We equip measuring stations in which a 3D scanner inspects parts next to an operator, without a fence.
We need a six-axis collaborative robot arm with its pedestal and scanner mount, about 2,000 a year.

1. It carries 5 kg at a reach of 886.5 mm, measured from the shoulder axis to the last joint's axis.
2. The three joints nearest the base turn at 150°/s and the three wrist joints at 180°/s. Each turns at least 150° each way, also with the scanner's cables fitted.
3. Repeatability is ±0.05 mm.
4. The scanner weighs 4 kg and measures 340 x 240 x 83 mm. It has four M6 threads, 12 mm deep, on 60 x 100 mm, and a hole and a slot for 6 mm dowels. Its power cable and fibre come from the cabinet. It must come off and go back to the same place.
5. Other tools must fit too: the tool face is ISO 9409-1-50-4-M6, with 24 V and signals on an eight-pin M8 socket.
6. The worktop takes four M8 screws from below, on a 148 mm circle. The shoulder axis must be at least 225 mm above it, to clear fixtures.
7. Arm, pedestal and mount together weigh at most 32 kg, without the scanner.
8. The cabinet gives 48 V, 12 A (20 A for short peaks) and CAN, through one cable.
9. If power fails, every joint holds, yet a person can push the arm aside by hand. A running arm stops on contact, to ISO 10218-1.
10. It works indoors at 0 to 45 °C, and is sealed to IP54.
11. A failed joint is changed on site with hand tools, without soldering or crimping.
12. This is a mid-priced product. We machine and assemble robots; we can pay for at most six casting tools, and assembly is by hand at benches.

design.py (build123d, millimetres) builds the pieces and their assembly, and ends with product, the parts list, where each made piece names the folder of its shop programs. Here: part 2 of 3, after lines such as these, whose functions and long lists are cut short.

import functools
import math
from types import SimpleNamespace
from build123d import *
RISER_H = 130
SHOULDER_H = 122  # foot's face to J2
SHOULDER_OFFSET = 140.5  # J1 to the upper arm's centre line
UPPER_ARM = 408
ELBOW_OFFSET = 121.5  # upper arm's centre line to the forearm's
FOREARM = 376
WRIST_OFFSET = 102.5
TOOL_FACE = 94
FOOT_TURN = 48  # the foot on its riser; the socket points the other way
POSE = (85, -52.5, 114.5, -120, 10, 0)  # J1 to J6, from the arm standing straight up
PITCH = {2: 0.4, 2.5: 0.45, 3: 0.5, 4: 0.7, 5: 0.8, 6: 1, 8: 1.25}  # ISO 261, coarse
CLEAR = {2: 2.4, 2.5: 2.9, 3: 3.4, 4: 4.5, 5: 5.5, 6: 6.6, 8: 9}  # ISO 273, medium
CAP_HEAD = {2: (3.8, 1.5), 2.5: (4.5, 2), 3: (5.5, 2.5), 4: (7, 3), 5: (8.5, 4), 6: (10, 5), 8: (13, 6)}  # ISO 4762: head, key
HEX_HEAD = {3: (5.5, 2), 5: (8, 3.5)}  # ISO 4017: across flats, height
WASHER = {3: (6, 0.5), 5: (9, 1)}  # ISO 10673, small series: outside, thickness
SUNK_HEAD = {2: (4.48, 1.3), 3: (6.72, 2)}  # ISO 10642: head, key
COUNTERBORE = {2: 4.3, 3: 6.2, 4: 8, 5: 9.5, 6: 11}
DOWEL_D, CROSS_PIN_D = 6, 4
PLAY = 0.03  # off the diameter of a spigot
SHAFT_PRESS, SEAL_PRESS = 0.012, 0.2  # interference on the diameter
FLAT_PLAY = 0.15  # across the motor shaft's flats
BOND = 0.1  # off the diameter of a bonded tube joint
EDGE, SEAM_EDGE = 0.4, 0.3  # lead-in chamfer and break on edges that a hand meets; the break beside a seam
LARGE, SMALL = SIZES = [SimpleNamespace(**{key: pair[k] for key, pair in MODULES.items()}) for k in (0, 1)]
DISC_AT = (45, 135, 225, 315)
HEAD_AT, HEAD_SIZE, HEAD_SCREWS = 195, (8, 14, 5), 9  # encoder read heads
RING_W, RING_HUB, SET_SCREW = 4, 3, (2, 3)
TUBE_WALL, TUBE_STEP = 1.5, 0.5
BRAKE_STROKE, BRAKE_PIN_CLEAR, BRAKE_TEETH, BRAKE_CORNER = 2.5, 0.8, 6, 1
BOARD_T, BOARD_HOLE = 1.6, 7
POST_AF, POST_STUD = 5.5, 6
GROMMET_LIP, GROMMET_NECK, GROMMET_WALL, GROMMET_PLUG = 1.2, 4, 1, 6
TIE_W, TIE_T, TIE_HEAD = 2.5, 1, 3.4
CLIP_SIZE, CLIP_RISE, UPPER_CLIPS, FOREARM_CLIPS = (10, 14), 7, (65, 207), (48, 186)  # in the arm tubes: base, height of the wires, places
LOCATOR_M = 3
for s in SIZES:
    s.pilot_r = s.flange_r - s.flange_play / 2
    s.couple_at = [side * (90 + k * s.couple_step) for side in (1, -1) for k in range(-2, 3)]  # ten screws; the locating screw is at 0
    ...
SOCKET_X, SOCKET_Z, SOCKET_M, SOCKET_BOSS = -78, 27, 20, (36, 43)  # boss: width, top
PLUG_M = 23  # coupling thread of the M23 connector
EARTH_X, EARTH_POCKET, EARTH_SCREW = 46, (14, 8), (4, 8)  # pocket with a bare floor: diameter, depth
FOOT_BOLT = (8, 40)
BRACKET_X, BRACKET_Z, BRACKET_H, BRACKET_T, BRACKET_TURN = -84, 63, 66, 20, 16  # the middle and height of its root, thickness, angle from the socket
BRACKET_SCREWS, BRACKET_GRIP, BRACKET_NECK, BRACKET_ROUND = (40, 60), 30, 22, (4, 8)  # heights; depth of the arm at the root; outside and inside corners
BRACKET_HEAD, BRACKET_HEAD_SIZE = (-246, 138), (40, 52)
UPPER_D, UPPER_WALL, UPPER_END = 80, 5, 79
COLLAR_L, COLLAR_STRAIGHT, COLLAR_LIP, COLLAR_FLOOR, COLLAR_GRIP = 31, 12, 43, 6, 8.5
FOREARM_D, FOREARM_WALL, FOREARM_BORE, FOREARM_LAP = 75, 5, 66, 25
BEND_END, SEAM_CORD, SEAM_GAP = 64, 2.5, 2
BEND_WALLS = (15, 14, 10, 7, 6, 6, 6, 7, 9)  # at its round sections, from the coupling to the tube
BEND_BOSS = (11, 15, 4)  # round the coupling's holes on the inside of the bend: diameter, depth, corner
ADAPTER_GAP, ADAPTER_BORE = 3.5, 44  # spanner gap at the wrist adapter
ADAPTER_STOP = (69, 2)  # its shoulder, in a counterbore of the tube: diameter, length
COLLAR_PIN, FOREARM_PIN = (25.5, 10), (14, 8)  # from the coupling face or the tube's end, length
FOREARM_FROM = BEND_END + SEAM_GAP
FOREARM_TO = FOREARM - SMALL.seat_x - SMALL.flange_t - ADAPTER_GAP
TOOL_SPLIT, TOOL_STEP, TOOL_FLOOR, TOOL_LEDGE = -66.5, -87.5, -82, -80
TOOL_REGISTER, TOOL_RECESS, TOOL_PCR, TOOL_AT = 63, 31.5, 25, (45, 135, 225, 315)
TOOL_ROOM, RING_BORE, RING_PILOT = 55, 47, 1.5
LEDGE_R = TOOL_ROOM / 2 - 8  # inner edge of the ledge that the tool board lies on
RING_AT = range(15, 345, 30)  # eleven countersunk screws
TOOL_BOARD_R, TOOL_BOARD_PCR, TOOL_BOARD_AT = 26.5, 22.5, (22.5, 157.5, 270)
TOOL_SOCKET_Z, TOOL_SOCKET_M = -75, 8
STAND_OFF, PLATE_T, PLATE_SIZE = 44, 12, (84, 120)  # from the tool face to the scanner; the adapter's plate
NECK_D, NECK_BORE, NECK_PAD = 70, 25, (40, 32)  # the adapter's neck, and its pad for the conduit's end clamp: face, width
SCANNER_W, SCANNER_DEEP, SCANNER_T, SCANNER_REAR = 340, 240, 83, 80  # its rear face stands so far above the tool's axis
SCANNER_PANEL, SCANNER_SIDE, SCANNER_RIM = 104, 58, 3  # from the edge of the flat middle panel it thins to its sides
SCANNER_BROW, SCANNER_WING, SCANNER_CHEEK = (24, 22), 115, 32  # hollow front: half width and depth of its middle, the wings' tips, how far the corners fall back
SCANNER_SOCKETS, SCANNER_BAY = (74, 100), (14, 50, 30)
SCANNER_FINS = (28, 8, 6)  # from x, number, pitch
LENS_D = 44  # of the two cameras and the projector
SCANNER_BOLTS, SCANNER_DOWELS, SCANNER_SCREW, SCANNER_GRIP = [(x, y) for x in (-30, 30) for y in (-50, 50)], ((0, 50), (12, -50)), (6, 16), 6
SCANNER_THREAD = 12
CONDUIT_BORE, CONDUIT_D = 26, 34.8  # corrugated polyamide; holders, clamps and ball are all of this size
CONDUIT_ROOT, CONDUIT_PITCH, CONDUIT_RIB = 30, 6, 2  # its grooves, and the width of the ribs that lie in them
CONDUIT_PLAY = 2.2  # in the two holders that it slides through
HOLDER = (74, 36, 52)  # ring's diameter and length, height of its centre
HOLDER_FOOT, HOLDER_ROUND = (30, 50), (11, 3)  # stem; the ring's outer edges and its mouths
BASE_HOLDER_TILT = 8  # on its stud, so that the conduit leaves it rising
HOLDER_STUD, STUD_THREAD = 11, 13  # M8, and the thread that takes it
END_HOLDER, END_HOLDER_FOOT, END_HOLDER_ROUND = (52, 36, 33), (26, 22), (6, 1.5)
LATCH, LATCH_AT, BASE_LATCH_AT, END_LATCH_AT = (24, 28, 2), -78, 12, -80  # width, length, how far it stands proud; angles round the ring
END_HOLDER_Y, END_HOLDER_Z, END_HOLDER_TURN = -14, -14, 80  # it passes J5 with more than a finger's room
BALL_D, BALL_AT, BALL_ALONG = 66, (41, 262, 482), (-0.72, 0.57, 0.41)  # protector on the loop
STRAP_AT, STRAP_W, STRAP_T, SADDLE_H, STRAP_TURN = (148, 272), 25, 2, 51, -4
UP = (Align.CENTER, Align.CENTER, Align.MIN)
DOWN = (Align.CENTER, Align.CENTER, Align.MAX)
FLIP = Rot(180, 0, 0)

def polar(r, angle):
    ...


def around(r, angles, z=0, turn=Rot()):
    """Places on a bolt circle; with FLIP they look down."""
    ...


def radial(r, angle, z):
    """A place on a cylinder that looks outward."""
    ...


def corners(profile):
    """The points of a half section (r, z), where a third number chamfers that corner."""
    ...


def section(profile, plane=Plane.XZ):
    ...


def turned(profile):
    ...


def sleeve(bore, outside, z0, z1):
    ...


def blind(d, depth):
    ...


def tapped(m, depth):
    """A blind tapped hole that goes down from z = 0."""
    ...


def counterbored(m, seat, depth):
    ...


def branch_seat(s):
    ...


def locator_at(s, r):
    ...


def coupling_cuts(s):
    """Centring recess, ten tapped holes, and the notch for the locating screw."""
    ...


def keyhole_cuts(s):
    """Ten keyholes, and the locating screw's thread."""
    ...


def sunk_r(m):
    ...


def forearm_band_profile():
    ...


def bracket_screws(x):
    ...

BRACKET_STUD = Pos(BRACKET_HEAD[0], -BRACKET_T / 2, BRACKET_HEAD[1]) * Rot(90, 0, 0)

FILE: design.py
def bracket_outline():
    (x, z), (long, high), heel = BRACKET_HEAD, (v / 2 for v in BRACKET_HEAD_SIZE), BRACKET_X - BRACKET_GRIP
    low, top = BRACKET_Z - BRACKET_H / 2, BRACKET_Z + BRACKET_H / 2
    hollow = [(heel - 10, top), (x + long, z - high), (heel, top - BRACKET_NECK)]
    with BuildSketch() as side:
        Polygon((BRACKET_X, low), (BRACKET_X, top), hollow[0], (x + long, z + high), (x - long, z + high), (x - long, z - high), *hollow[1:], (heel, low), align=None)
        fillet([v for v in side.vertices() if (round(v.X), round(v.Y)) not in hollow], BRACKET_ROUND[0])
        fillet([side.vertices().sort_by_distance((*p, 0))[0] for p in hollow], BRACKET_ROUND[1])
    return Plane.XZ * side.sketch


def make_conduit_bracket():
    with BuildPart() as body:
        extrude(bracket_outline(), BRACKET_T / 2, both=True)
        chamfer(body.faces().filter_by(Axis.Y).edges(), EDGE)
        with Locations(bracket_screws(BRACKET_X)):
            Cylinder(CLEAR[6] / 2, BRACKET_GRIP, align=UP, mode=Mode.SUBTRACT)
        with Locations(BRACKET_STUD):
            add(tapped(8, STUD_THREAD), mode=Mode.SUBTRACT)
    return body.part


# ================================================================ upper arm and forearm
UPPER_LENGTH = UPPER_ARM - 2 * (LARGE.seat_x + COLLAR_FLOOR)
COLLAR_ARC = ((LARGE.seam_r, COLLAR_STRAIGHT), (47.5, COLLAR_L - 3), 18)  # shoulder: from, to, radius
COLLAR_PIN_AT = radial(LARGE.couple_r - COUNTERBORE[LARGE.couple_m] / 2, 90, COLLAR_PIN[0])  # in a screw's counterbore
UPPER_PINS = [radial(UPPER_END / 2, 90, COLLAR_PIN[0] - COLLAR_FLOOR), radial(UPPER_END / 2, -90, UPPER_LENGTH + COLLAR_FLOOR - COLLAR_PIN[0])]
FOREARM_PINS = [radial(FOREARM_D / 2, 180, z) for z in (FOREARM_PIN[0], FOREARM_TO - FOREARM_FROM - FOREARM_PIN[0])]
BEND_PIN, ADAPTER_PIN = (radial((FOREARM_BORE - BOND) / 2, 180, z + FOREARM_PIN[0]) for z in (SEAM_GAP, SMALL.flange_t + ADAPTER_GAP))


def pin_hole():
    return sleeve(0, CROSS_PIN_D, -8, 12)


def collar_profile():
    s, bore = LARGE, UPPER_D / 2 - UPPER_WALL
    return [(bore, 0, 1), (s.pilot_r, 0, EDGE), (s.pilot_r, s.recess + 0.2), (s.seam_r, s.recess + 0.2, SEAM_EDGE), *COLLAR_ARC[:2],
            (COLLAR_LIP, COLLAR_L), ((UPPER_END + BOND) / 2, COLLAR_L, EDGE), ((UPPER_END + BOND) / 2, COLLAR_FLOOR), (bore, COLLAR_FLOOR)]


@functools.cache
def make_collar():
    points = corners(collar_profile())
    at = points.index(COLLAR_ARC[0])
    with BuildPart() as body:
        with BuildSketch(Plane.XZ):
            with BuildLine():
                Polyline(*points[at + 1:], *points[:at + 1])
                RadiusArc(*COLLAR_ARC[:2], -COLLAR_ARC[2])
            make_face()
        revolve(axis=Axis.Z)
        with Locations(around(LARGE.couple_r, LARGE.couple_at, COLLAR_L)):
            add(counterbored(LARGE.couple_m, COLLAR_L - COLLAR_GRIP, COLLAR_L), mode=Mode.SUBTRACT)
        with Locations(locator_at(LARGE, LARGE.flange_r)):
            add(tapped(LOCATOR_M, 7), mode=Mode.SUBTRACT)
        add(COLLAR_PIN_AT * pin_hole(), mode=Mode.SUBTRACT)
    return body.part


def upper_tube_profile():
    bore, end, lap = UPPER_D / 2 - UPPER_WALL, UPPER_END / 2, COLLAR_L - COLLAR_FLOOR + 0.2
    return [(bore, 0), (end, 0, 0.8), (end, lap), (UPPER_D / 2, lap), (UPPER_D / 2, UPPER_LENGTH - lap), (end, UPPER_LENGTH - lap),
            (end, UPPER_LENGTH, 0.8), (bore, UPPER_LENGTH)]


def pinned_tube(profile, pins):
    with BuildPart() as body:
        revolve(section(profile), Axis.Z)
        with Locations(pins):
            add(pin_hole(), mode=Mode.SUBTRACT)
    return body.part


def make_upper_arm_tube():
    return pinned_tube(upper_tube_profile(), UPPER_PINS)


def forearm_tube_profile():
    r, seat, length, lap = FOREARM_D / 2, FOREARM_BORE / 2, FOREARM_TO - FOREARM_FROM, FOREARM_LAP + 1
    mouth, stop = ADAPTER_STOP[0] / 2 + 0.1, length - ADAPTER_STOP[1]
    return [(seat, 0, EDGE), (r, 0, SEAM_EDGE), (r, length, SEAM_EDGE), (mouth, length), (mouth, stop), (seat, stop, EDGE), (seat, length - lap),
            (r - FOREARM_WALL, length - lap), (r - FOREARM_WALL, lap), (seat, lap)]


def make_forearm_tube():
    return pinned_tube(forearm_tube_profile(), FOREARM_PINS)


def bend_loft(hollow):
    """The bend's skin, or the room inside it: circles strung between a wide quarter ellipse outside and a tight one inside."""
    r, sections = LARGE.seam_r, []
    for k, wall in enumerate(BEND_WALLS):
        cos, sin = polar(1, 90 * k / (len(BEND_WALLS) - 1))
        outside, inside = (Vector(BEND_END - (BEND_END + side * r) * cos, 0, LARGE.out_z - (ELBOW_OFFSET + LARGE.out_z + side * FOREARM_D / 2) * sin) for side in (1, -1))
        across = inside - outside
        a, b = outside + across.normalized() * hollow * wall, inside - across.normalized() * hollow * wall
        sections.append(Face(Wire([Edge.make_three_point_arc(a, (a + b) / 2 + Vector(0, (b - a).length / 2, 0), b), Edge.make_line(b, a)])))
    with BuildPart() as body:
        loft(sections)
        mirror(about=Plane.XZ)
    return body.part


BEND_SEAT = Pos(0, 0, LARGE.out_z)
BEND_SPIGOT = Pos(BEND_END, 0, -ELBOW_OFFSET) * Rot(0, 90, 0)
BEND_BORE = FOREARM_D - 2 * BEND_WALLS[-1]


def bend_room():
    """The sand core's shape between its prints; it leaves a boss round each blind hole that comes near it."""
    d, deep, corner = BEND_BOSS
    with BuildPart() as boss:
        Cylinder(d / 2, deep, align=DOWN)
        fillet(boss.edges().sort_by(Axis.Z)[0], corner)
    with BuildPart() as room:
        add(bend_loft(True))
        with Locations(around(LARGE.couple_r, [a for a in LARGE.couple_at if abs(a) < 90], LARGE.out_z)):
            add(boss.part, mode=Mode.SUBTRACT)
    return room.part


def bend_spigot_profile():
    land, spigot, end = FOREARM_D / 2 - SEAM_CORD, (FOREARM_BORE - BOND) / 2, SEAM_GAP + FOREARM_LAP
    return [(BEND_BORE / 2, 0), (land, 0), (land, SEAM_GAP), (spigot, SEAM_GAP), (spigot, end, 0.8), (BEND_BORE / 2, end)]


def make_forearm_bend():
    with BuildPart() as body:
        add(bend_loft(False))
        add(bend_room(), mode=Mode.SUBTRACT)
        add(sleeve(2 * LARGE.flange_r - 2, 2 * LARGE.seam_r, LARGE.out_z, LARGE.band_z))
        add(BEND_SPIGOT * turned(bend_spigot_profile()))
        add(BEND_SEAT * coupling_cuts(LARGE), mode=Mode.SUBTRACT)
        add(BEND_SPIGOT * BEND_PIN * pin_hole(), mode=Mode.SUBTRACT)
    return body.part


def make_forearm_band():
    return turned(forearm_band_profile())


def wrist_adapter_profile():
    s, spigot = SMALL, (FOREARM_BORE - BOND) / 2
    neck, stop = s.flange_t + ADAPTER_GAP, ADAPTER_STOP[0] / 2
    return [(ADAPTER_BORE / 2, 0, 1), (s.pilot_r, 0, EDGE), (s.pilot_r, s.flange_t), (stop, s.flange_t), (stop, neck + ADAPTER_STOP[1]), (spigot, neck + ADAPTER_STOP[1]),
            (spigot, neck + FOREARM_LAP, 0.8), (spigot - 3, neck + FOREARM_LAP), (spigot - 3, neck + 5), (ADAPTER_BORE / 2, neck + 5, 1)]


def make_wrist_adapter():
    s = SMALL
    with BuildPart() as body:
        revolve(section(wrist_adapter_profile()), Axis.Z)
        add(sleeve(2 * s.hub_r, FOREARM_D, s.flange_t, s.flange_t + ADAPTER_GAP), mode=Mode.SUBTRACT)  # for the screw heads and the spanner
        add(keyhole_cuts(s), mode=Mode.SUBTRACT)
        add(ADAPTER_PIN * pin_hole(), mode=Mode.SUBTRACT)
    return body.part


# ================================================================ tool end
def coupling_ring_profile():
    s, pilot, low = SMALL, (TOOL_ROOM - PLAY) / 2, TOOL_SPLIT - RING_PILOT
    return [(RING_BORE / 2, low), (pilot, low, EDGE), (pilot, TOOL_SPLIT), (s.seam_r, TOOL_SPLIT, SEAM_EDGE), (s.seam_r, s.band_z, SEAM_EDGE),
            (s.flange_r, s.band_z, EDGE), (s.flange_r, s.out_z), (RING_BORE / 2, s.out_z, EDGE)]


def make_coupling_ring():
    s = SMALL
    with BuildPart() as body:
        revolve(section(coupling_ring_profile()), Axis.Z)
        add(Pos(0, 0, s.out_z) * coupling_cuts(s), mode=Mode.SUBTRACT)
        with Locations(around(s.couple_r, RING_AT, s.out_z)):
            CounterSinkHole(CLEAR[3] / 2, sunk_r(3), depth=10, counter_sink_angle=90)
    return body.part


def tool_flange_profile():
    r, room, face = SMALL.seam_r, TOOL_ROOM / 2, -TOOL_FACE
    return [(0, face + 6), (TOOL_RECESS / 2, face + 6), (TOOL_RECESS / 2, face, EDGE), (TOOL_REGISTER / 2, face, 0.5), (TOOL_REGISTER / 2, TOOL_STEP),
            (r, TOOL_STEP, 0.8), (r, TOOL_SPLIT, SEAM_EDGE), (room, TOOL_SPLIT, EDGE), (room, TOOL_LEDGE), (LEDGE_R, TOOL_LEDGE), (LEDGE_R, TOOL_FLOOR), (0, TOOL_FLOOR)]


TOOL_SOCKET_AT = Pos(0.5 - SMALL.seam_r, 0, TOOL_SOCKET_Z) * Rot(0, -90, 0)


def make_tool_flange():
    with BuildPart() as body:
        revolve(section(tool_flange_profile()), Axis.Z)
        with Locations(around(TOOL_PCR, TOOL_AT, -TOOL_FACE, FLIP)):
            add(tapped(6, 9.7), mode=Mode.SUBTRACT)
        with Locations(around(TOOL_PCR, [0], -TOOL_FACE, FLIP)):
            add(blind(DOWEL_D, 7), mode=Mode.SUBTRACT)
        with Locations(around(SMALL.couple_r, RING_AT, TOOL_SPLIT)):
            add(tapped(3, 6.2), mode=Mode.SUBTRACT)
        with Locations(around(TOOL_BOARD_PCR, TOOL_BOARD_AT, TOOL_LEDGE)):
            add(tapped(2, 5.2), mode=Mode.SUBTRACT)
        with Locations(TOOL_SOCKET_AT):  # M8 x 0.5, spot-faced
            Cylinder(TOOL_SOCKET_M / 2, 12, align=DOWN, mode=Mode.SUBTRACT)
            Cylinder(6, 2, align=UP, mode=Mode.SUBTRACT)
    return body.part


def make_tool_board():
    with BuildPart() as board:
        with BuildSketch():
            Circle(TOOL_BOARD_R)
            with Locations([polar(TOOL_BOARD_PCR, a) for a in TOOL_BOARD_AT]):
                Circle(2.2 / 2, mode=Mode.SUBTRACT)
        extrude(amount=BOARD_T)
    return board.part


def plate_outline():
    with BuildSketch() as plate:
        RectangleRounded(*PLATE_SIZE, 12)
    return plate.sketch


def neck_outline():
    """Round, and drawn out on tangents to the pad's corners."""
    r, (face, wide) = NECK_D / 2, NECK_PAD
    pad = [(face, END_HOLDER_Y + side * wide / 2) for side in (1, -1)]
    leave = [polar(r, math.degrees(math.atan2(y, x) + side * math.acos(r / math.hypot(x, y)))) for side, (x, y) in zip((1, -1), pad)]
    with BuildSketch() as neck:
        with BuildLine():
            Polyline(leave[1], pad[1], pad[0], leave[0])
            ThreePointArc(leave[0], (-r, 0), leave[1])
        make_face()
        fillet(neck.vertices().group_by(Axis.X)[-1], 3)
    return neck.sketch


PLATE_GRIP, PLATE_RECESS = 8, 2
END_HOLDER_AT = Pos(NECK_PAD[0], END_HOLDER_Y, END_HOLDER_Z) * Rot(0, 90, 0)


def make_scanner_adapter():
    """z = 0 is the tool face, whose register sits in a recess of the neck."""
    with BuildPart() as body:
        extrude(Plane.XY.offset(-STAND_OFF) * plate_outline(), PLATE_T)
        chamfer(body.faces().filter_by(Axis.Z).edges(), EDGE)
        extrude(Plane.XY.offset(PLATE_RECESS) * neck_outline(), PLATE_T - STAND_OFF - PLATE_RECESS)
        chamfer(body.edges().group_by(Axis.Z)[-1], EDGE)
        r, bore = (TOOL_REGISTER + PLAY) / 2, NECK_BORE / 2
        revolve(section([(0, -STAND_OFF), (bore, -STAND_OFF), (bore, 0), (r, 0), (r, PLATE_RECESS - EDGE), (r + EDGE, PLATE_RECESS), (0, PLATE_RECESS)]), Axis.Z, mode=Mode.SUBTRACT)
        with Locations(around(TOOL_PCR, TOOL_AT, -STAND_OFF, FLIP)):
            add(counterbored(6, STAND_OFF - PLATE_GRIP, STAND_OFF), mode=Mode.SUBTRACT)
        with Locations([(x, y, PLATE_T - STAND_OFF) for x, y in SCANNER_BOLTS]):
            add(counterbored(SCANNER_SCREW[0], PLATE_T - SCANNER_GRIP, PLATE_T), mode=Mode.SUBTRACT)
        with Locations([Pos(x, y, -STAND_OFF) * FLIP for x, y in SCANNER_DOWELS]):
            add(blind(DOWEL_D, 8), mode=Mode.SUBTRACT)
        with Locations((TOOL_PCR, 0, 0)):
            add(blind(DOWEL_D + PLAY, 7), mode=Mode.SUBTRACT)
        with Locations(END_HOLDER_AT):
            add(tapped(8, STUD_THREAD), mode=Mode.SUBTRACT)
    return body.part


# ================================================================ bought parts
@functools.cache
def cap_screw(m, length):
    head, key = CAP_HEAD[m]
    with BuildPart() as screw:
        Cylinder(m / 2, length, align=DOWN)
        Cylinder(head / 2, m, align=UP)
        with BuildSketch(Plane.XY.offset(m)):
            RegularPolygon(key / 2, 6, major_radius=False)
        extrude(amount=-0.55 * m, mode=Mode.SUBTRACT)
    return screw.part


def washer_screw(m, length):
    """A hexagon screw with a captive washer, whose underside is z = 0."""
    (flats, high), (outside, thick) = HEX_HEAD[m], WASHER[m]
    with BuildPart() as screw:
        Cylinder(m / 2, length - thick, align=DOWN)
        Cylinder(outside / 2, thick, align=UP)
        with BuildSketch(Plane.XY.offset(thick)):
            RegularPolygon(flats / 2, 6, major_radius=False)
        extrude(amount=high)
    return screw.part


def sunk_screw(m, length):
    head, key = SUNK_HEAD[m]
    with BuildPart() as screw:
        revolve(section([(0, -length), (m / 2, -length), (m / 2, (m - head) / 2), (head / 2, 0), (0, 0)]), Axis.Z)
        with BuildSketch():
            RegularPolygon(key / 2, 6, major_radius=False)
        extrude(amount=-0.44 * m, mode=Mode.SUBTRACT)
    return screw.part


def make_set_screw():
    m, length = SET_SCREW
    with BuildPart() as screw:
        Cylinder(m / 2, length, align=DOWN)
        with BuildSketch():
            RegularPolygon(0.45, 6, major_radius=False)
        extrude(amount=-1.2, mode=Mode.SUBTRACT)
    return screw.part


def post(s):
    with BuildPart() as body:
        with BuildSketch():
            RegularPolygon(POST_AF / 2, 6, major_radius=False)
        extrude(amount=s.post_h)
        Cylinder(1.5, POST_STUD, align=DOWN)
        with Locations((0, 0, s.post_h)):
            Cylinder(1.5, POST_STUD + 1.5, align=DOWN, mode=Mode.SUBTRACT)
    return body.part


def bearing_ring(size, outer):
    """The row of balls is a bead on the inner ring, which runs in the outer ring's groove."""
    bore, outside, wide = size
    race, back = (bore + (outside - bore) / 3) / 2 + (0.05 if outer else -0.05), (outside if outer else bore) / 2
    return turned([(back, 0), (race, 0), (race, wide / 4), (race + 1, 0.4 * wide), (race + 1, 0.6 * wide), (race, 3 * wide / 4), (race, wide), (back, wide)])


def shaft_seal(size):
    bore, outside, wide = size
    r, R = bore / 2, (outside + SEAL_PRESS) / 2
    return turned([(r + 0.8, 0), (R, 0), (R, wide), (R - 1, wide), (R - 1, 1.2), (r + 1.6, 1.2), (r + 1, wide - 0.4), (r, wide - 0.4), (r, wide - 1.4)])


def circlip(size):
    _, thick, groove, wide = size
    with BuildPart() as ring:
        with BuildSketch():
            with Locations((0.2 * wide, 0)):
                Circle(groove / 2 + 0.8 * wide)
            with Locations([(-groove / 2 - wide / 2, side * (1.5 + wide * 0.6)) for side in (1, -1)]):
                Circle(wide * 0.7)
                Circle(wide * 0.3, mode=Mode.SUBTRACT)
            Circle(groove / 2, mode=Mode.SUBTRACT)
            Rectangle(groove, 3, align=(Align.MAX, Align.CENTER), mode=Mode.SUBTRACT)
        extrude(amount=thick)
    return ring.part


def wave_spring(size):
    """Drawn at its fitted height."""
    bore, outside, strip, waves, high = size[:5]
    wave = (high - strip) / 2
    edges = [Edge.make_spline([(*polar(d / 2, a), wave + wave * math.cos(math.radians(waves * a))) for a in range(0, 360, 5)], periodic=True) for d in (bore, outside)]
    with BuildPart() as spring:
        extrude(Face.make_surface_from_curves(*edges), amount=strip, dir=(0, 0, 1))
    return spring.part


def circular_spline(s):
    with BuildPart() as ring:
        top = s.spline_z + s.spline_w
        revolve(section([(s.teeth_r, s.spline_z), (s.spline_r, s.spline_z, EDGE), (s.spline_r, top), (s.teeth_r + 1.5, top), (s.teeth_r + 1.5, top + 2), (s.teeth_r, top + 2)]), Axis.Z)
        with Locations(around(s.spline_pcr, s.spline_at, s.spline_z)):
            Cylinder(CLEAR[s.gear_m] / 2, s.spline_w, align=UP, mode=Mode.SUBTRACT)
    return ring.part


def flexspline(s):
    r, brim = s.teeth_r - 0.1, s.gear_pcr - s.gear_m - 1
    with BuildPart() as hat:
        revolve(section([(r - 0.6, s.spline_z + 1), (r, s.spline_z + 1), (r, s.brim_z), (s.gear_r - PLAY / 2, s.brim_z), (s.gear_r - PLAY / 2, s.web_z, EDGE),
                         (brim, s.web_z), (brim, s.brim_z + 0.6), (r - 0.6, s.brim_z + 0.6)]), Axis.Z)
        with Locations(around(s.gear_pcr, s.rib_at, s.brim_z)):
            Cylinder(CLEAR[s.gear_m] / 2, s.brim_t, align=UP, mode=Mode.SUBTRACT)
    return hat.part


def wave_generator(s):
    r = s.teeth_r - 0.8
    with BuildPart() as cam:
        with BuildSketch(Plane.XY.offset(s.cam_z)):
            Circle(r)
        extrude(amount=s.spline_w)
        with BuildSketch(Plane.XY.offset(s.cam_z)):
            Circle(s.cam_d / 2)
            Rectangle(2 * s.cam_d, s.cam_flats + FLAT_PLAY, mode=Mode.INTERSECT)
        extrude(amount=s.spline_w, mode=Mode.SUBTRACT)
        for z in (s.cam_z, s.cam_z + s.spline_w - 1):  # between the rings of its flexible ball bearing
            add(sleeve(1.55 * r, 1.85 * r, z, z + 1), mode=Mode.SUBTRACT)
    return cam.part


def roller_ring(s, outer):
    """A ring of the crossed roller bearing, with its vee race."""
    middle, vee = (s.race_z + s.brim_z) / 2, s.gear_m * 0.7
    if outer:
        r = s.race_r + 0.05
        profile = [(r, s.race_z), (s.gear_r - PLAY / 2, s.race_z), (s.gear_r - PLAY / 2, s.brim_z), (r, s.brim_z), (r, middle + vee), (r + vee, middle), (r, middle - vee)]
    else:
        r, low = s.race_r - 0.05, s.spline_z + s.spline_w
        profile = [(s.teeth_r + 1.5, low), (r, low), (r, middle - vee), (r - vee, middle), (r, middle + vee), (r, s.brim_z - 1), (s.teeth_r + 1.5, s.brim_z - 1)]
    with BuildPart() as ring:
        revolve(section(profile), Axis.Z)
        with Locations(around(s.gear_pcr, s.rib_at, s.race_z) if outer else around(s.spline_pcr, s.spline_at, low)):
            Cylinder(CLEAR[s.gear_m] / 2 if outer else s.gear_m / 2, 30 if outer else 2.5 * s.gear_m, align=UP, mode=Mode.SUBTRACT)
    return ring.part


def stator_stack(s):
    with BuildPart() as stack:
        with BuildSketch(Plane.XY.offset(s.stack_z)):
            Circle(s.stator_r)
            Circle(s.gap_r, mode=Mode.SUBTRACT)
            with PolarLocations(s.gap_r, 18):
                Rectangle(2.4, 1.2, mode=Mode.SUBTRACT)
        extrude(amount=s.stack)
    return stack.part


def stator_windings(s):
    """Both end windings, and the sleeve that takes the three leads up through the carrier."""
    inner, outer, top = s.gap_r + 1.3, s.stator_r - s.stator_rim, s.stack_z + s.stack
    with BuildPart() as windings:
        for z0, z1 in ((s.stack_z, s.stack_z - s.winding), (top, top + s.winding)):
            revolve(section([(inner, z0), (outer, z0), (outer, z1, 1.2), (inner, z1, 1.2)]), Axis.Z)
        with Locations((*polar(*s.lead[:2]), top + 1)):
            Cylinder(s.lead[2] / 2, s.carrier_top - top - 1, align=UP)
    return windings.part


def rotor(s):
    r = s.gap_r - 0.6
    with BuildPart() as ring:
        with BuildSketch(Plane.XY.offset(s.rotor_z)):
            Circle(r)
            Circle(s.rotor_bore / 2, mode=Mode.SUBTRACT)
            with PolarLocations(r, 20):  # between the magnets
                Rectangle(4, 0.6, mode=Mode.SUBTRACT)
        extrude(amount=s.stack + 4)
    return ring.part


def brake_solenoid(s):
    (d, high), nose, pin, end = s.solenoid, s.nose[0] / 2, s.pin_d / 2 + 0.03, s.carrier_low - s.carrier_top
    return turned([(pin, end), (nose, end), (nose, 0), (d / 2, 0), (d / 2, high, 0.5), (0, high), (0, high - 3), (pin + 1, high - 3), (pin + 1, 4 - BRAKE_STROKE), (pin, 4 - BRAKE_STROKE)])


def brake_pin(s):
    """The solenoid's plunger, drawn pulled in: the brake is off."""
    r, tip, top = s.pin_d / 2, s.wheel_top + BRAKE_PIN_CLEAR - s.carrier_top, s.solenoid[1] - 3
    return turned([(0, tip), (r, tip, 0.3), (r, 4), (r + 1, 4), (r + 1, top), (0, top)])


def set_screw_at(s):
    """On the output encoder's ring."""
    return radial(s.ring_seat / 2 + SET_SCREW[1], 0, RING_W + RING_HUB / 2)


def output_ring(s):
    bore, hub, top = (s.ring_seat + PLAY) / 2, s.ring_seat / 2 + SET_SCREW[1], RING_W + RING_HUB
    with BuildPart() as ring:
        revolve(section([(bore, 0), (s.ring_r, 0), (s.ring_r, RING_W), (hub, RING_W), (hub, top), (bore, top)]), Axis.Z)
        with Locations(set_screw_at(s)):
            Cylinder(SET_SCREW[0] / 2, hub, align=DOWN, mode=Mode.SUBTRACT)
    return ring.part


def make_encoder_head():
    with BuildPart() as head:
        Box(*HEAD_SIZE, align=UP)
        with Locations([(1.5, side * HEAD_SCREWS / 2) for side in (1, -1)]):
            Cylinder(2.2 / 2, HEAD_SIZE[2], align=UP, mode=Mode.SUBTRACT)
    return head.part


def grommet(s, flange, foot):
    """A flange on z = 0, and over it a neck that a cable tie squeezes onto the wires."""
    bore, neck, top = s.bundle_d / 2, s.bundle_d / 2 + GROMMET_WALL, GROMMET_LIP + GROMMET_NECK
    return turned([(bore, foot[0][1], 0.5), *foot, (flange, 0), (flange, GROMMET_LIP, 0.6), (neck, GROMMET_LIP), (neck, top), (bore, top, 0.5)])


def tube_grommet(s):
    plug = s.tube_d / 2 - TUBE_WALL + SEAL_PRESS
    return grommet(s, s.tube_d / 2, [(plug, -GROMMET_PLUG, 0.6), (plug, 0)])


def board_grommet(s):
    waist, flange = BOARD_HOLE / 2 + SEAL_PRESS / 2, BOARD_HOLE / 2 + 1
    return grommet(s, flange, [(flange, -BOARD_T - 1, 0.6), (flange, -BOARD_T), (waist, -BOARD_T), (waist, 0)])


def grommet_tie(s):
    r = s.bundle_d / 2 + GROMMET_WALL - 0.1
    with BuildPart() as tie:
        with BuildSketch(Plane.XY.offset(GROMMET_LIP + 0.5)):
            Circle(r + TIE_T)
            with Locations((r + TIE_HEAD / 2, 0)):
                RectangleRounded(TIE_HEAD, TIE_HEAD + 1, 0.6)
            Circle(r, mode=Mode.SUBTRACT)
        extrude(amount=TIE_W)
    return tie.part


def make_wire_clip():
    """It sticks to a tube's wall at x = 0; the wires run along z."""
    (wide, long), r = CLIP_SIZE, FOREARM_D / 2 - FOREARM_WALL
    with BuildPart() as clip:
        with BuildSketch():
            Rectangle(2, wide, align=(Align.MAX, Align.CENTER))
            with Locations((-r, 0)):
                Circle(r, mode=Mode.INTERSECT)
        extrude(amount=long / 2, both=True)
        with BuildSketch():
            with Locations((-CLIP_RISE, 0)):
                Rectangle(CLIP_RISE - 1, 3, align=(Align.MIN, Align.CENTER))
                Circle(LARGE.bundle_d / 2 + 1.2)
                Circle(LARGE.bundle_d / 2, mode=Mode.SUBTRACT)
                Rectangle(CLIP_RISE, 0.8, align=(Align.MAX, Align.CENTER), mode=Mode.SUBTRACT)
        extrude(amount=3, both=True)
    return clip.part


def make_arm_socket():
    return turned([(0, -9), (SOCKET_M / 2, -9), (SOCKET_M / 2, 0), (13, 0), (13, 3), (PLUG_M / 2, 3), (PLUG_M / 2, 13), (8.5, 13), (8.5, 3), (0, 3)])


def make_arm_plug():
    with BuildPart() as plug:
        revolve(section([(0, 3), (8.4, 3), (8.4, 13), (PLUG_M / 2, 13), (PLUG_M / 2, 4), (13.5, 4, 0.6), (13.5, 20, 0.6), (11, 20), (11, 38), (9, 44), (9.5, 44), (9.5, 56, 1), (0, 56)]), Axis.Z)
        with Locations((0, 0, 7)):
            with PolarLocations(13.9, 16):  # grip of the coupling nut
                Cylinder(1, 10, align=UP, mode=Mode.SUBTRACT)
    return plug.part


def make_tool_socket():
    """M8 socket under its knurled dust cap."""
    with BuildPart() as socket:
        revolve(section([(0, -7), (TOOL_SOCKET_M / 2, -7), (TOOL_SOCKET_M / 2, 0), (5, 0), (5, 11, 0.8), (0, 11)]), Axis.Z)
        with Locations((0, 0, 2)):
            with PolarLocations(5.1, 18):
                Box(0.6, 0.6, 10, align=UP, rotation=(0, 0, 45), mode=Mode.SUBTRACT)
    return socket.part

def scanner_plan():
    """Its rear, with the plugs, lies towards +x; the two wings of its front turn the cameras in towards the projector's axis."""
    front, (brow, hollow) = SCANNER_REAR - SCANNER_DEEP, SCANNER_BROW
    half = [(SCANNER_REAR, SCANNER_W / 2), (front + SCANNER_CHEEK, SCANNER_W / 2), (front, SCANNER_WING), (front + hollow, brow)]
    with BuildSketch() as plan:
        Polygon(*half, *[(x, -y) for x, y in half[::-1]], align=None)
        fillet(plan.vertices(), 3)
    return plan.sketch


def lens_places():
    front, (brow, hollow) = SCANNER_REAR - SCANNER_DEEP, SCANNER_BROW
    toe_in = math.degrees(math.atan2(hollow, SCANNER_WING - brow))
    cameras = [Pos(front, side * SCANNER_WING) * Rot(0, 0, side * toe_in) * Pos(0, -side * LENS_D * 0.7) for side in (1, -1)]
    return [place * Pos(0, 0, -SCANNER_T / 2) * Rot(0, 90, 0) for place in (*cameras, Pos(front + hollow, 0))]


def make_scanner():
    """z = 0 is its mounting face."""
    fin_x, fins, fin_pitch = SCANNER_FINS
    end, taper = SCANNER_W / 2, (SCANNER_T - SCANNER_SIDE) / 2
    half = [(SCANNER_PANEL, 0), (end, -taper, SCANNER_RIM), (end, taper - SCANNER_T, SCANNER_RIM), (SCANNER_PANEL, -SCANNER_T)]
    with BuildPart() as body:
        extrude(scanner_plan(), -SCANNER_T)
        extrude(section(half + [(-y, *rest) for y, *rest in half[::-1]], Plane.YZ), SCANNER_DEEP, both=True, mode=Mode.INTERSECT)
        with Locations([(0, side * SCANNER_PANEL, z) for side in (1, -1) for z in (0, -SCANNER_T)]):  # seams of the panels
            Box(2 * SCANNER_DEEP, 1, 2, mode=Mode.SUBTRACT)
        with Locations([(fin_x, side * end, -SCANNER_T / 2 + fin_pitch * (k - (fins - 1) / 2)) for side in (1, -1) for k in range(fins)]):  # cooling fins
            Box(SCANNER_DEEP, 12, fin_pitch / 2, align=(Align.MAX, Align.CENTER, Align.CENTER), mode=Mode.SUBTRACT)
        with Locations((SCANNER_REAR, sum(SCANNER_SOCKETS) / 2, -SCANNER_T / 2)):  # bay for the plugs
            Box(2 * SCANNER_BAY[0], *SCANNER_BAY[1:], mode=Mode.SUBTRACT)
        with Locations(lens_places()):
            Cone(LENS_D / 2, LENS_D / 2 - 6, 6, align=UP, mode=Mode.SUBTRACT)
        with Locations(SCANNER_BOLTS):
            Cylinder(SCANNER_SCREW[0] / 2, SCANNER_THREAD, align=DOWN, mode=Mode.SUBTRACT)
        with BuildSketch():  # a hole and a slot for the dowels
            with Locations(SCANNER_DOWELS[0]):
                Circle((DOWEL_D + PLAY) / 2)
            with Locations(SCANNER_DOWELS[1]):
                SlotCenterToCenter(1, DOWEL_D + PLAY, rotation=90)
        extrude(amount=-7, mode=Mode.SUBTRACT)
    return body.part


def conduit_ribs(count):
    """Ring ribs about z that lie in the conduit's grooves, so that it cannot slide."""
    with BuildPart() as ribs:
        with Locations([(0, 0, CONDUIT_PITCH * (k - (count - 1) / 2)) for k in range(count)]):
            add(sleeve(CONDUIT_ROOT, CONDUIT_D + 1, -CONDUIT_RIB / 2, CONDUIT_RIB / 2))
    return ribs.part


def latch_seat(size, angle):
    return Pos(0, 0, size[2]) * Rot(angle, 0, 0)


def holder_latch(size):
    """A curved slide on the ring's rim, about x, with its middle on +z."""
    (wide, long, proud), r = LATCH, size[0] / 2
    arc = math.degrees(long / r)
    with BuildPart() as latch:
        with BuildSketch(Plane.XZ.rotated((-arc / 2, 0, 0))):
            with Locations((0, r + proud)):
                RectangleRounded(wide, 7, 3, align=(Align.CENTER, Align.MAX))
        revolve(axis=Axis.X, revolution_arc=arc)
    return latch.part


def conduit_holder(size, foot, rounds, latch_at, ribs=0):
    """Hinged, rounded ring with flared mouths, on a flared stem with an M8 stud; the conduit runs along x. With ribs it grips, without it guides."""
    (d, long, high), bore = size, CONDUIT_D + (0 if ribs else CONDUIT_PLAY)
    with BuildPart() as ring:
        with BuildSketch(Plane.XZ) as half:
            with Locations(((d + bore) / 4, 0)):
                Rectangle((d - bore) / 2, long)
            fillet(half.vertices().group_by(Axis.X)[-1], rounds[0])
            fillet(half.vertices().group_by(Axis.X)[0], rounds[1])
        revolve(axis=Axis.Z)
        if ribs:
            add(conduit_ribs(ribs))
    with BuildPart() as holder:
        with BuildSketch(Plane.YZ):
            Polygon((-foot[1] / 2, 0), (foot[1] / 2, 0), (d / 2 - 4, high - 4), (4 - d / 2, high - 4), align=None)
        extrude(amount=foot[0] / 2, both=True)
        fillet(holder.edges().group_by(Axis.Z)[1], rounds[0] / 2)
        with Locations(Pos(0, 0, high) * Rot(0, 90, 0)):
            Cylinder((d + bore) / 4, long, mode=Mode.SUBTRACT)
            add(ring.part)
        if size is HOLDER:
            with Locations([(side * foot[0] / 2, y, 7) for side in (1, -1) for y in range(-16, 17, 8)]):  # pockets between the stem's ribs
                Box(10, 5.5, 9, mode=Mode.SUBTRACT)
            with Locations([latch_seat(size, a) * Pos(side * long / 2, 0, d / 2 - 8) * Rot(0, 90, 0) for side in (1, -1) for a in (-45, 135)]):  # sunk screw heads
                Cylinder(2.5, 8, mode=Mode.SUBTRACT)
        with Locations([latch_seat(size, latch_at + a) * Pos(0, 0, d / 2) for a in (0, 180)]):  # seam between the ring's halves
            Box(long, 0.6, 4, mode=Mode.SUBTRACT)
        add(latch_seat(size, latch_at) * holder_latch(size), mode=Mode.SUBTRACT)
        Cylinder(8 / 2, HOLDER_STUD, align=DOWN)
    return holder.part


def make_base_conduit_holder():
    return conduit_holder(HOLDER, HOLDER_FOOT, HOLDER_ROUND, BASE_LATCH_AT, 3)


def make_conduit_holder():
    return conduit_holder(HOLDER, HOLDER_FOOT, HOLDER_ROUND, LATCH_AT)


def make_conduit_end_holder():
    return conduit_holder(END_HOLDER, END_HOLDER_FOOT, END_HOLDER_ROUND, END_LATCH_AT, 5)


def make_end_sleeve():
    """It covers the conduit's cut end."""
    r = CONDUIT_D / 2
    return turned([(CONDUIT_BORE / 2, 0), (r + 2.5, 0), (r + 2.5, 2), (r - 1, 6), (CONDUIT_BORE / 2, 6)])


def make_conduit_ball():
    """Its two halves snap together round the conduit, with seven ribs in the grooves."""
    with BuildPart() as ball:
        Sphere(BALL_D / 2)
        Cylinder(CONDUIT_D / 2, BALL_D, mode=Mode.SUBTRACT)
        add(conduit_ribs(7))
        add(Rot(0, 90, 0) * sleeve(BALL_D - 2, BALL_D + 2, -0.3, 0.3), mode=Mode.SUBTRACT)  # seam
    return ball.part


def make_saddle():
    """It sits on the forearm, which runs along x; the strap passes through its foot."""
    top, toe = (HOLDER_FOOT[1] / 2, SADDLE_H), (37, 16)
    with BuildPart() as saddle:
        with BuildSketch(Plane.YZ) as side:
            with BuildLine():
                Polyline((0, toe[1]), toe)
                RadiusArc(toe, top, 60)
                Polyline(top, (0, SADDLE_H))
                mirror(about=Plane.YZ)
            make_face()
            fillet(side.vertices().group_by(Axis.Y)[0], 1.5)
            Circle(FOREARM_D / 2, mode=Mode.SUBTRACT)
        extrude(amount=STRAP_W / 2 + 5, both=True)
        Cylinder(FOREARM_D / 2 + STRAP_T, STRAP_W, rotation=(0, 90, 0), mode=Mode.SUBTRACT)
        with Locations((0, 0, SADDLE_H)):
            Cylinder(8 / 2, 15, align=DOWN, mode=Mode.SUBTRACT)
    return saddle.part


def make_strap():
    r = FOREARM_D / 2
    with BuildPart() as strap:
        with BuildSketch(Plane.YZ):
            Circle(r + STRAP_T)
            with Locations((r + STRAP_T, 0)):  # buckle
                RectangleRounded(6, 22, 2)
            Circle(r, mode=Mode.SUBTRACT)
        extrude(amount=STRAP_W / 2, both=True)
    return strap.part


# ================================================================ where the links stand
FOOT = Pos(0, 0, RISER_H) * Rot(0, 0, FOOT_TURN)
RISER = Rot(0, 0, FOOT_TURN + BRACKET_TURN)
J1 = FOOT * Pos(0, 0, SHOULDER_H) * Rot(0, 0, POSE[0])
J2 = J1 * Pos(SHOULDER_OFFSET, 0, 0) * Rot(0, 90, 0) * Rot(0, 0, 180 + POSE[1])
J3 = J2 * Pos(UPPER_ARM, 0, 0) * Rot(0, 0, 180)
FORE = J3 * Rot(0, 0, 180 + POSE[2])
J4 = FORE * Pos(FOREARM, 0, -ELBOW_OFFSET) * Rot(0, 180, 0)
J5 = J4 * Rot(0, 0, 180 + POSE[3]) * Pos(0, 0, -WRIST_OFFSET) * Rot(0, -90, 0)
J6 = J5 * Rot(0, 0, 180 + POSE[4]) * Pos(0, 0, -WRIST_OFFSET) * Rot(0, -90, 0)
TOOL = J6 * Rot(0, 0, POSE[5])
FACE = TOOL * Pos(0, 0, -TOOL_FACE)

SIZE = {1: LARGE, 2: LARGE, 3: LARGE, 4: SMALL, 5: SMALL, 6: SMALL}
HOUSING = {1: J1, 2: J2, 3: J3, 4: J4, 5: J5, 6: J6}
OUTPUT = {1: FOOT * Pos(0, 0, SHOULDER_H), 3: FORE, 6: TOOL,
          **{j: HOUSING[on] * branch_seat(SIZE[j]) * Pos(0, 0, -SIZE[j].out_z) for j, on in ((2, 1), (4, 5), (5, 6))}}
COLLARS = [J2 * branch_seat(LARGE), J3 * branch_seat(LARGE)]
ADAPTER = J4 * branch_seat(SMALL)
STRAPS = [FORE * Pos(x, 0, -ELBOW_OFFSET) * Rot(180 + STRAP_TURN, 0, 0) for x in STRAP_AT]
FIRST_HOLDER, HOLDERS = RISER * BRACKET_STUD * Rot(0, 0, 180 - BASE_HOLDER_TILT), [strap * Pos(0, 0, SADDLE_H) for strap in STRAPS]
LAST_HOLDER = FACE * END_HOLDER_AT * Rot(0, 0, END_HOLDER_TURN)
UPPER_TUBE, FOREARM_TUBE = COLLARS[0] * Pos(0, 0, COLLAR_FLOOR), FORE * BEND_SPIGOT * Pos(0, 0, SEAM_GAP)
CLIPS = ([UPPER_TUBE * Pos(UPPER_D / 2 - UPPER_WALL, 0, z) for z in UPPER_CLIPS]
         + [FOREARM_TUBE * Pos(FOREARM_D / 2 - FOREARM_WALL, 0, z) for z in FOREARM_CLIPS])
BALL = Plane(BALL_AT, z_dir=BALL_ALONG).location
LOCATORS = ([OUTPUT[j] * Pos(0, 0, s.out_z) * locator_at(s, s.seam_r) for j, s in SIZE.items()]
            + [place * locator_at(LARGE, LARGE.seam_r) for place in COLLARS] + [ADAPTER * locator_at(SMALL, SMALL.seam_r)])


def fitted(s, frames, part, *places):
    """Copies of a part in the three modules of one size."""
    return [frames[j] * place * part for j in SIZE if SIZE[j] is s for place in places or [Location()]]


def at_z(z):
    return Pos(0, 0, z)


def solenoid_at(s):
    return Pos(*polar(*s.pin), s.carrier_top)


BOARD_GROMMETS = {(j, entry): LARGE if j - entry < 4 else SMALL for j in SIZE for entry in (0, 1)}  # the thick wires end at the entry of J4


def grommet_at(j, entry):
    """On the board: over the notch where the wires enter, or over the cable tube."""
    return HOUSING[j] * Pos(entry * SIZE[j].entry_x, 0, SIZE[j].board_z + BOARD_T) * Rot(0, 0, 180 if entry else 60)


def board_grommets(s):
    return [place for place, size in BOARD_GROMMETS.items() if size is s]


# ================================================================ pieces, bodies, joins and order
ORANGE, BLACK, ANODISED = "#f07c1c paint", "black paint", "#1e1f22 anodised"
AL6061 = "aluminium 6061-T6"
LINKS = ["base", "shoulder", "upper arm", "forearm", "wrist 1", "wrist 2", "tool"]
HOUSING_LINK = {1: "shoulder", 2: "upper arm", 3: "upper arm", 4: "forearm", 5: "wrist 1", 6: "wrist 2"}
OUTPUT_LINK = {1: "base", 2: "shoulder", 3: "forearm", 4: "wrist 1", 5: "wrist 2", 6: "tool"}


def made(material, finish, **more):
    return {"material": material, "finish": finish, **more}


def bought(name, material, finish, grams, **more):
    return {"bought": name, "material": material, "finish": finish, "grams": grams, **more}


def screw(m, length, standard="ISO4762"):
    return {"bought": f"{standard} M{m}x{length}", "finish": "blackened steel"}


def thread(male, d, start, z, pitch=None):
    return {"male": male, "d": d, "pitch": pitch or PITCH[d], "from": list(start), "to": [*list(start)[:2], z]}


def cable_tie():
    return bought("cable tie 2.5 x 100, nylon, 80 N, heat-stabilised", "PA6", "white plastic", 0.1, flexible=True)


def coupling_screw(s):
    m, (outside, thick) = s.couple_m, WASHER[s.couple_m]
    return bought(f"hexagon screw M{m} x {s.couple_len}, 8.8, with captive hardened washer {outside} x {thick}, ISO 10644", "steel", "blackened steel", 4 if s is LARGE else 1.1,
                  threads=[thread(True, m, (0, 0, 0), thick - s.couple_len)])


def point(frame, *p):
    return [round(v, 3) for v in (frame * Pos(*p)).position]


def way(frame, *p):
    return [round(v, 6) for v in ((frame * Pos(*p)).position - frame.position).normalized()]


def module_pieces(s):
    """Each piece of a module: what it moves with, how many there are."""
    pick = lambda large, small: large if s is LARGE else small
    size = lambda sizes: " x ".join(map(str, sizes))
    pressing = lambda sizes: "{} high as fitted, {} free, {} N".format(*sizes[-3:])
    gear = f"strain wave reducer, high-torque hat component set {s.gear_size}, {s.gear_ratio} to 1, {s.peak} N m peak, {s.momentary} momentary"
    roller = f"sealed, bolted crossed roller bearing {pick('67 x 110 x 19, static 35.8 kN', '39 x 70 x 14, static 8.6 kN')}"
    motor = f"frameless torque motor {2 * s.stator_r:g} x {s.stack}, bore {s.rotor_bore}, " + pick(
        "2.4 N m, 6.7 peak, 48 V, parallel winding, 21 A, 3200 rpm", "0.42 N m, 1.2 peak, 48 V, 4.4 A, 3800 rpm")
    solenoid = f"tubular pull solenoid 12 V, 2 W, {size(s.solenoid)}, stroke {BRAKE_STROKE}, sprung locking pin {s.pin_d}, 50 HRC"
    seal = lambda sizes: f"radial shaft seal {size(sizes)} NBR, without spring"
    set_thread = {**thread(False, SET_SCREW[0], set_screw_at(s).position, 0), "to": point(set_screw_at(s), 0, 0, -SET_SCREW[1])}
    front, rear = (f"deep groove ball bearing {number}, {size(b)}" for number, b in zip(pick(("6807-2Z C3", "6806-2Z"), ("6804-2Z", "6803-2Z")), (s.front_bearing, s.rear_bearing)))
    steel, spring = ("bearing steel", "bright steel"), ("spring steel", "blackened steel")
    race, (nut_m, nut_pitch) = s.spline_z + s.spline_w, s.brake_thread
    posts = bought(f"nickel-plated hexagon post M3 x {s.post_h}, stud 6, thread 7.5 deep", "brass", "nickel", pick(4.3, 3.2),
                   threads=[thread(True, 3, (0, 0, 0), -POST_STUD), thread(False, 3, (0, 0, s.post_h), s.post_h - POST_STUD - 1.5)])
    return {
        "housing": ("housing", 1, made("aluminium A380", ORANGE)),
        "cap": ("housing", 1, made("aluminium A380", BLACK)),
        "cap gasket": ("housing", 1, made("foam", "black foam")),  # closed-cell EPDM
        "cap screw": ("housing", len(s.post_at), screw(3, 8)),
        "sliding ring": ("housing", 1, made("acetal (POM)", "black plastic")),
        "flexspline": ("housing", 1, bought(gear, "alloy steel", "bright steel", pick(125, 36))),
        "roller bearing outer ring": ("housing", 1, bought(roller, *steel, pick(470, 170))),
        "gear screw": ("housing", s.ribs, screw(s.gear_m, s.gear_len)),
        "motor seal": ("housing", 1, bought(seal(s.web_seal), "rubber NBR", "black rubber", pick(3, 2))),
        "front bearing outer ring": ("housing", 1, bought(front, *steel, pick(20, 12))),
        "rear bearing outer ring": ("housing", 1, bought(rear, *steel, pick(17, 5))),
        "preload spring": ("housing", 1, bought(f"wave spring washer for a {s.rear_bearing[1]} mm bearing, {pressing(s.preload_spring)}", *spring, pick(1.2, 0.5), flexible=True)),
        "stator": ("housing", 1, bought(motor, "laminated silicon steel", "steel", pick(291, 69))),
        "stator windings": ("housing", 1, bought(motor, "copper, potted", "copper", pick(170, 43))),
        "carrier": ("housing", 1, made(AL6061, "aluminium")),
        "carrier screw": ("housing", len(s.carrier_at), screw(s.gear_m, s.carrier_len)),
        "brake solenoid": ("housing", 1, bought(solenoid, "steel and copper", "zinc steel", pick(19, 8), threads=[thread(True, s.nose[0], (0, 0, 0), s.carrier_low - s.carrier_top, s.nose[1])])),
        "brake pin": ("pin", 1, bought(solenoid, "hardened steel", "bright steel", pick(7, 2.6))),
        "encoder head": ("housing", 2, bought("magnetic encoder read head 14 x 8 x 5, absolute 18 bit, SPI, 3.3 V, with leads", "PBT", "black plastic", 1.5)),
        "encoder screw": ("housing", 2, screw(2, 14)),
        "board post": ("housing", len(s.post_at), posts),
        "drive board": ("housing", 1, made("FR4", "green")),
        "cap post": ("housing", len(s.post_at), posts),
        "motor shaft": ("rotor", 1, made("steel C45", "bright steel", threads=[thread(True, nut_m, (0, 0, s.rear_z), s.wheel_top, nut_pitch)])),
        "rotor": ("rotor", 1, bought(motor, "steel ring with neodymium magnets", "nickel", pick(191, 49))),
        "wave generator": ("rotor", 1, bought(gear, *steel, pick(165, 30))),
        "gear circlip": ("rotor", 1, bought(f"shaft circlip DIN 471 {size(s.cam_clip[:2])}", *spring, pick(3, 0.7))),
        "front bearing inner ring": ("rotor", 1, bought(front, *steel, pick(10, 6))),
        "rear bearing inner ring": ("rotor", 1, bought(rear, *steel, pick(9, 3))),
        "brake wheel": ("wheel", 1, made("spring steel", "blackened steel")),
        "brake washer": ("rotor", 2, made("phosphor bronze", "bronze")),
        "brake spring": ("rotor", 1, bought(f"wave spring washer {size(s.brake_spring[:3])}, {pressing(s.brake_spring)}", *spring, pick(2.6, 0.7), flexible=True)),
        "brake nut": ("rotor", 1, made("free-cutting steel 11SMnPb30", "blackened steel", threads=[thread(False, nut_m, (0, 0, 0), s.brake_nut[0], nut_pitch)])),
        "motor encoder ring": ("rotor", 1, bought(f"magnetic encoder ring {2 * s.ring_r}, bore {s.tail_d}", "steel", "black", pick(11, 4))),
        "output flange": ("output", 1, made(AL6061, ANODISED)),
        "circular spline": ("output", 1, bought(gear, "ductile iron", "grey steel", pick(180, 42))),
        "roller bearing inner ring": ("output", 1, bought(roller, *steel, pick(420, 110), threads=[
            thread(False, s.gear_m, (*polar(s.spline_pcr, a), race), race + 2.5 * s.gear_m) for a in s.spline_at])),
        "flange screw": ("output", len(s.spline_at), screw(s.gear_m, s.spline_len)),
        "flange seal": ("output", 1, bought(seal(s.nose_seal), "rubber NBR", "black rubber", pick(3, 1.5))),
        "hub screw": ("output", len(DISC_AT), screw(s.disc_m, s.disc_len, "ISO10642")),
        "cable tube": ("output", 1, made(AL6061, "aluminium")),
        "tube grommet": ("output", 1, bought(f"push-in rubber sleeve grommet for a {s.tube_d - 2 * TUBE_WALL:g} mm bore, bore {s.bundle_d}", "rubber NBR", "black rubber", pick(1.7, 0.4), flexible=True)),
        "tube tie": ("output", 1, cable_tie()),
        "output encoder ring": ("output", 1, bought(f"magnetic encoder ring {2 * s.ring_r} with hub, bore {s.ring_seat:g}, absolute", "steel", "black", pick(25, 10), threads=[set_thread])),
        "ring set screw": ("output", 1, screw(*SET_SCREW, "ISO4026")),
        "coupling screw": ("output", len(s.couple_at), coupling_screw(s)),
        "seam band": ("output", 1, made("rubber NBR", "black rubber")),
    }


def copies(piece, count, skip=0):
    return [f"{piece}-{skip + k + 1}" for k in range(count)]


def of(j, *pieces):
    """The names of these pieces' copies in joint j."""
    s = SIZE[j]
    counts = {piece: module_pieces(s)[piece][1] for piece in pieces}
    return [name for piece, count in counts.items() for name in copies(f"{s.name} {piece}", count, (j - 1) % 3 * count)]


def on_board(j, piece):
    """The names of the middle and the entry's grommet, or of their ties."""
    return [f"{s.name} board {piece}-{board_grommets(s).index(place) + 1}" for place, s in BOARD_GROMMETS.items() if place[0] == j]


def piece_list():
    stud, conduit = [thread(True, 8, (0, 0, 0), -HOLDER_STUD)], f"corrugated conduit {CONDUIT_BORE} x {CONDUIT_D}"
    guide, grip, end = (f"{kind} for {conduit}, with M8 stud" for kind in ("hinged sliding holder", "hinged holder with ribbed bore", "end clamp with ribbed bore"))
    pieces = {f"{s.name} {piece}": entry for s in SIZES for piece, (_, _, entry) in module_pieces(s).items()}
    for s in SIZES:
        pieces[f"{s.name} board tie"], pieces[f"{s.name} board grommet"] = cable_tie(), bought(
            f"slit rubber sleeve grommet for a {BOARD_HOLE} mm hole, {BOARD_T} mm panel, bore {s.bundle_d}", "rubber NBR", "black rubber", 0.3, flexible=True)
    pieces |= {name: made(AL6061, ANODISED) for name in ("Riser", "Foot", "Collar", "Wrist adapter", "Coupling ring", "Tool flange", "Scanner adapter", "Conduit bracket")}
    pieces |= {
        "Upper arm tube": made(AL6061, ORANGE),
        "Forearm tube": made(AL6061, ORANGE),
        "Forearm bend": made("aluminium A356", ORANGE),
        "Forearm band": made("rubber NBR", "black rubber"),
        "Tool board": made("FR4", "green"),
        "Forearm seam ring": {"bought": "ORING 70x2.5", "finish": "black rubber"},
        "Foot bolt": screw(*FOOT_BOLT) | {"finish": "zinc steel"},
        "Foot washer": {"bought": "ISO7089 M8", "finish": "zinc steel"},
        "Foot dowel": {"bought": "ISO2338 6x20"},
        "Adapter dowel": {"bought": "ISO2338 6x12"},
        "Locating screw, thread lock": screw(LOCATOR_M, 8),
        "Collar screw": screw(5, 16),
        "Forearm coupling screw": coupling_screw(SMALL),
        "Ring screw": {"bought": "ISO10642 M3x12"},
        "Tool board screw": screw(2, 6),
        "Adapter screw": screw(6, 16),
        "Scanner lock screw": screw(*SCANNER_SCREW),
        "Earth screw": screw(*EARTH_SCREW),
        "Collar pin": {"bought": f"ISO2338 {CROSS_PIN_D}x{COLLAR_PIN[1]}", "finish": "blackened steel"},
        "Forearm pin": {"bought": f"ISO2338 {CROSS_PIN_D}x{FOREARM_PIN[1]}", "finish": ORANGE},
        "Wire clip": bought("cable clip for 4 to 5 mm, adhesive base", "PA6", "white plastic", 0.5),
        "Bracket screw": screw(6, 40),
        "Arm socket": bought("circular panel socket M23, 6 pins, 250 V, 20 A, with potted leads", "brass", "nickel", 35, threads=[thread(True, SOCKET_M, (0, 0, 0), -9, 1), thread(True, PLUG_M, (0, 0, 3), 13, 1)]),
        "Arm plug": bought("circular cable plug M23, 6 pins, 250 V, 20 A", "brass", "nickel", 80, threads=[thread(False, PLUG_M, (0, 0, 4), 13, 1)]),
        "Tool socket": bought("circular panel socket M8, 8 pins, 30 V, 1.5 A, with leads and dust cap", "brass", "nickel", 7, threads=[thread(True, TOOL_SOCKET_M, (0, 0, 0), -7, 0.5)]),
        "Scanner": bought(f"blue-light 3D measuring head {SCANNER_W} x {SCANNER_DEEP} x {SCANNER_T}", "aluminium", "#1d1f23 paint", 4000, prop=True, threads=[thread(False, SCANNER_SCREW[0], (x, y, 0), -SCANNER_THREAD) for x, y in SCANNER_BOLTS]),
        "Saddle": bought("conduit holder's saddle for a 75 mm arm", "PA6", "black plastic", 30, threads=[thread(False, 8, (0, 0, SADDLE_H), FOREARM_D / 2 + STRAP_T)]),
        "Strap": bought("hook-and-loop strap 25 x 400 with buckle", "woven fabric", "black fabric", 12),
        "Conduit holder": bought(guide, "PA6", "black plastic", 75, threads=stud),
        "Holder latch": bought(guide, "PA6", "#b8322c plastic", 2),
        "Base conduit holder": bought(grip, "PA6", "black plastic", 80, threads=stud),
        "Base holder latch": bought(grip, "PA6", "#b8322c plastic", 2),
        "Conduit end holder": bought(end, "PA6", "black plastic", 40, threads=stud),
        "End holder latch": bought(end, "PA6", "#b8322c plastic", 2),
        "End holder sleeve": bought(end, "PA6", "grey plastic", 3),
        "Conduit ball": bought(f"two-piece snap-on ball protector with ribbed bore for {conduit}", "PA6", "black plastic", 45),
    }
    return {name: entry if "bought" in entry else {"folder": name.lower().replace(" ", "_"), **entry} for name, entry in pieces.items()}


def body_list():
    bodies = {link: [] for link in LINKS}
    bodies["upper arm"] += ["Upper arm tube-1", *copies("Collar", 2), *copies("Collar screw", 20), *copies("Locating screw, thread lock", 2, 6),
                            *copies("Collar pin", 2), *copies("Wire clip", 2)]
    bodies["forearm"] += ["Forearm bend-1", "Forearm seam ring-1", "Forearm tube-1", "Wrist adapter-1", "Forearm band-1", "Locating screw, thread lock-9",
                          *copies("Forearm coupling screw", 10), *copies("Saddle", 2), *copies("Strap", 2), *copies("Conduit holder", 2), *copies("Holder latch", 2),
                          *copies("Forearm pin", 2), *copies("Wire clip", 2, 2)]
    bodies["tool"] += ["Coupling ring-1", "Tool flange-1", "Tool board-1", "Tool socket-1", "Scanner adapter-1", *copies("Adapter dowel", 3), "Conduit end holder-1",
                       "End holder latch-1", "End holder sleeve-1", *copies("Ring screw", len(RING_AT)), *copies("Tool board screw", 3), *copies("Adapter screw", 4)]
    bodies["tool"].append("Conduit ball-1")
    for j, s in SIZE.items():
        side = {"housing": HOUSING_LINK[j], "output": OUTPUT_LINK[j], "rotor": f"J{j} rotor", "wheel": f"J{j} brake wheel", "pin": f"J{j} brake pin"}
        for piece, (moves_with, _, _) in module_pieces(s).items():
            bodies.setdefault(side[moves_with], []).extend(of(j, piece))
        bodies[HOUSING_LINK[j]] += on_board(j, "grommet") + on_board(j, "tie")
        bodies[OUTPUT_LINK[j]].append(f"Locating screw, thread lock-{j}")
    return bodies | {"scanner": ["Scanner-1"]} | {f"lock screw {k}": [f"Scanner lock screw-{k}"] for k, _ in enumerate(SCANNER_BOLTS, 1)}


def join_list():
    # The brake nuts and the screws in gears, carriers, couplings and the scanner's mount are set with thread lock, and the gears' faces with liquid gasket
    in_module = [
        ("stator", "housing", "glue"), ("rotor", "motor shaft", "glue"), ("motor encoder ring", "motor shaft", "glue"),
        ("motor seal", "housing", "press"), ("flange seal", "output flange", "press"),
        ("front bearing inner ring", "motor shaft", "press"), ("rear bearing inner ring", "motor shaft", "press"),
        ("front bearing outer ring", "housing", "glue"),  # it slides into the warmed housing with retaining compound, and locates the shaft
        ("seam band", "output flange", "press"),  # the bands are stretched on by hand
        ("tube grommet", "cable tube", "press"), ("tube tie", "tube grommet", "tie"),
        ("wave generator", "motor shaft", "press"),  # with the shaft's tail on the anvil, so that no bearing takes the force
        ("gear circlip", "motor shaft", "snap")]
    return [[a, *of(j, on), how] for j in SIZE for piece, on, how in in_module for a in of(j, piece)] + [
        *[[*pair, "tie"] for j in SIZE for pair in zip(on_board(j, "tie"), on_board(j, "grommet"))],
        *[[name, *of(j, "drive board"), "snap"] for j in SIZE for name in on_board(j, "grommet")],
        *[[name, "Upper arm tube-1", "glue"] for piece in ("Collar", "Collar pin", "Wire clip") for name in copies(piece, 2)],
        *[[name, "Forearm tube-1", "glue"] for name in copies("Forearm pin", 2) + copies("Wire clip", 2, 2)],
        ["Forearm bend-1", "Forearm tube-1", "glue"], ["Wrist adapter-1", "Forearm tube-1", "glue"], ["Forearm band-1", "Wrist adapter-1", "press"],
        # The dowels are m6, driven lightly into blind H7 holes, and are drawn size on size
        *[[dowel, "Riser-1", "press"] for dowel in copies("Foot dowel", 2)], ["Adapter dowel-1", "Tool flange-1", "press"],
        *[[dowel, "Scanner adapter-1", "press"] for dowel in copies("Adapter dowel", 2, 1)],
        *[[f"Strap-{k}", held, "tie"] for k in (1, 2) for held in ("Forearm tube-1", f"Saddle-{k}")]]


def put(names, frame, side=1, travel=40):
    """A step of the order: these come in along the frame's z axis, from that side."""
    return {"put": [names] if isinstance(names, str) else names, "from": way(frame, 0, 0, side), "travel": travel}


def module_steps(j):
    rear = lambda *pieces, travel=100: put(of(j, *pieces), HOUSING[j], 1, travel)
    front = lambda *pieces, travel=70: put(of(j, *pieces), HOUSING[j], -1, travel)
    heads, washers = of(j, "encoder head"), of(j, "brake washer")
    return [
        {"group": f"J{j} shaft", "steps": [
            {"put": of(j, "motor shaft")}, rear("rotor"), front("front bearing inner ring", "front bearing outer ring"),
            rear("brake spring"), put(washers[0], HOUSING[j]), rear("brake wheel"), put(washers[1], HOUSING[j]), rear("brake nut"),
            rear("rear bearing inner ring", "rear bearing outer ring"), rear("motor encoder ring")]},
        {"group": f"J{j} flange", "steps": [{"put": of(j, "output flange")}, rear("flange seal"), front("cable tube", travel=140), front("hub screw")]},
        {"group": f"J{j} board", "steps": [{"put": of(j, "drive board")}, put(on_board(j, "grommet")[0], HOUSING[j], 1, 10)]},
        {"group": f"J{j} module", "steps": [
            {"put": of(j, "housing")}, front("motor seal"), rear("stator", "stator windings"), put(f"@J{j} shaft", HOUSING[j], 1, 150),
            rear("preload spring"), rear("carrier"), rear("carrier screw"),
            front("flexspline"), front("roller bearing outer ring", "roller bearing inner ring"),
            front("circular spline"), front("wave generator"), front("gear circlip"),  # the teeth go together while the flexspline is still round
            # The gear screws are tightened crosswise while the shaft is turned, so that the mesh centres the gear on its cam; a dial gauge passes 0.03 at most.
            front("gear screw"), front("sliding ring"), put(f"@J{j} flange", HOUSING[j], -1, 140), front("flange screw"), front("tube grommet"),
            rear("output encoder ring"), put(of(j, "ring set screw"), OUTPUT[j] * set_screw_at(SIZE[j]), 1, 5), put(heads[0], HOUSING[j]), put(heads[1], HOUSING[j]),
            rear("encoder screw"), rear("brake solenoid", "brake pin"), rear("board post"), put(f"@J{j} board", HOUSING[j], 1, 100), rear("cap post"),
            {"put": of(j, "tube tie") + on_board(j, "tie")[:1], "in_place": "wound"}]}]
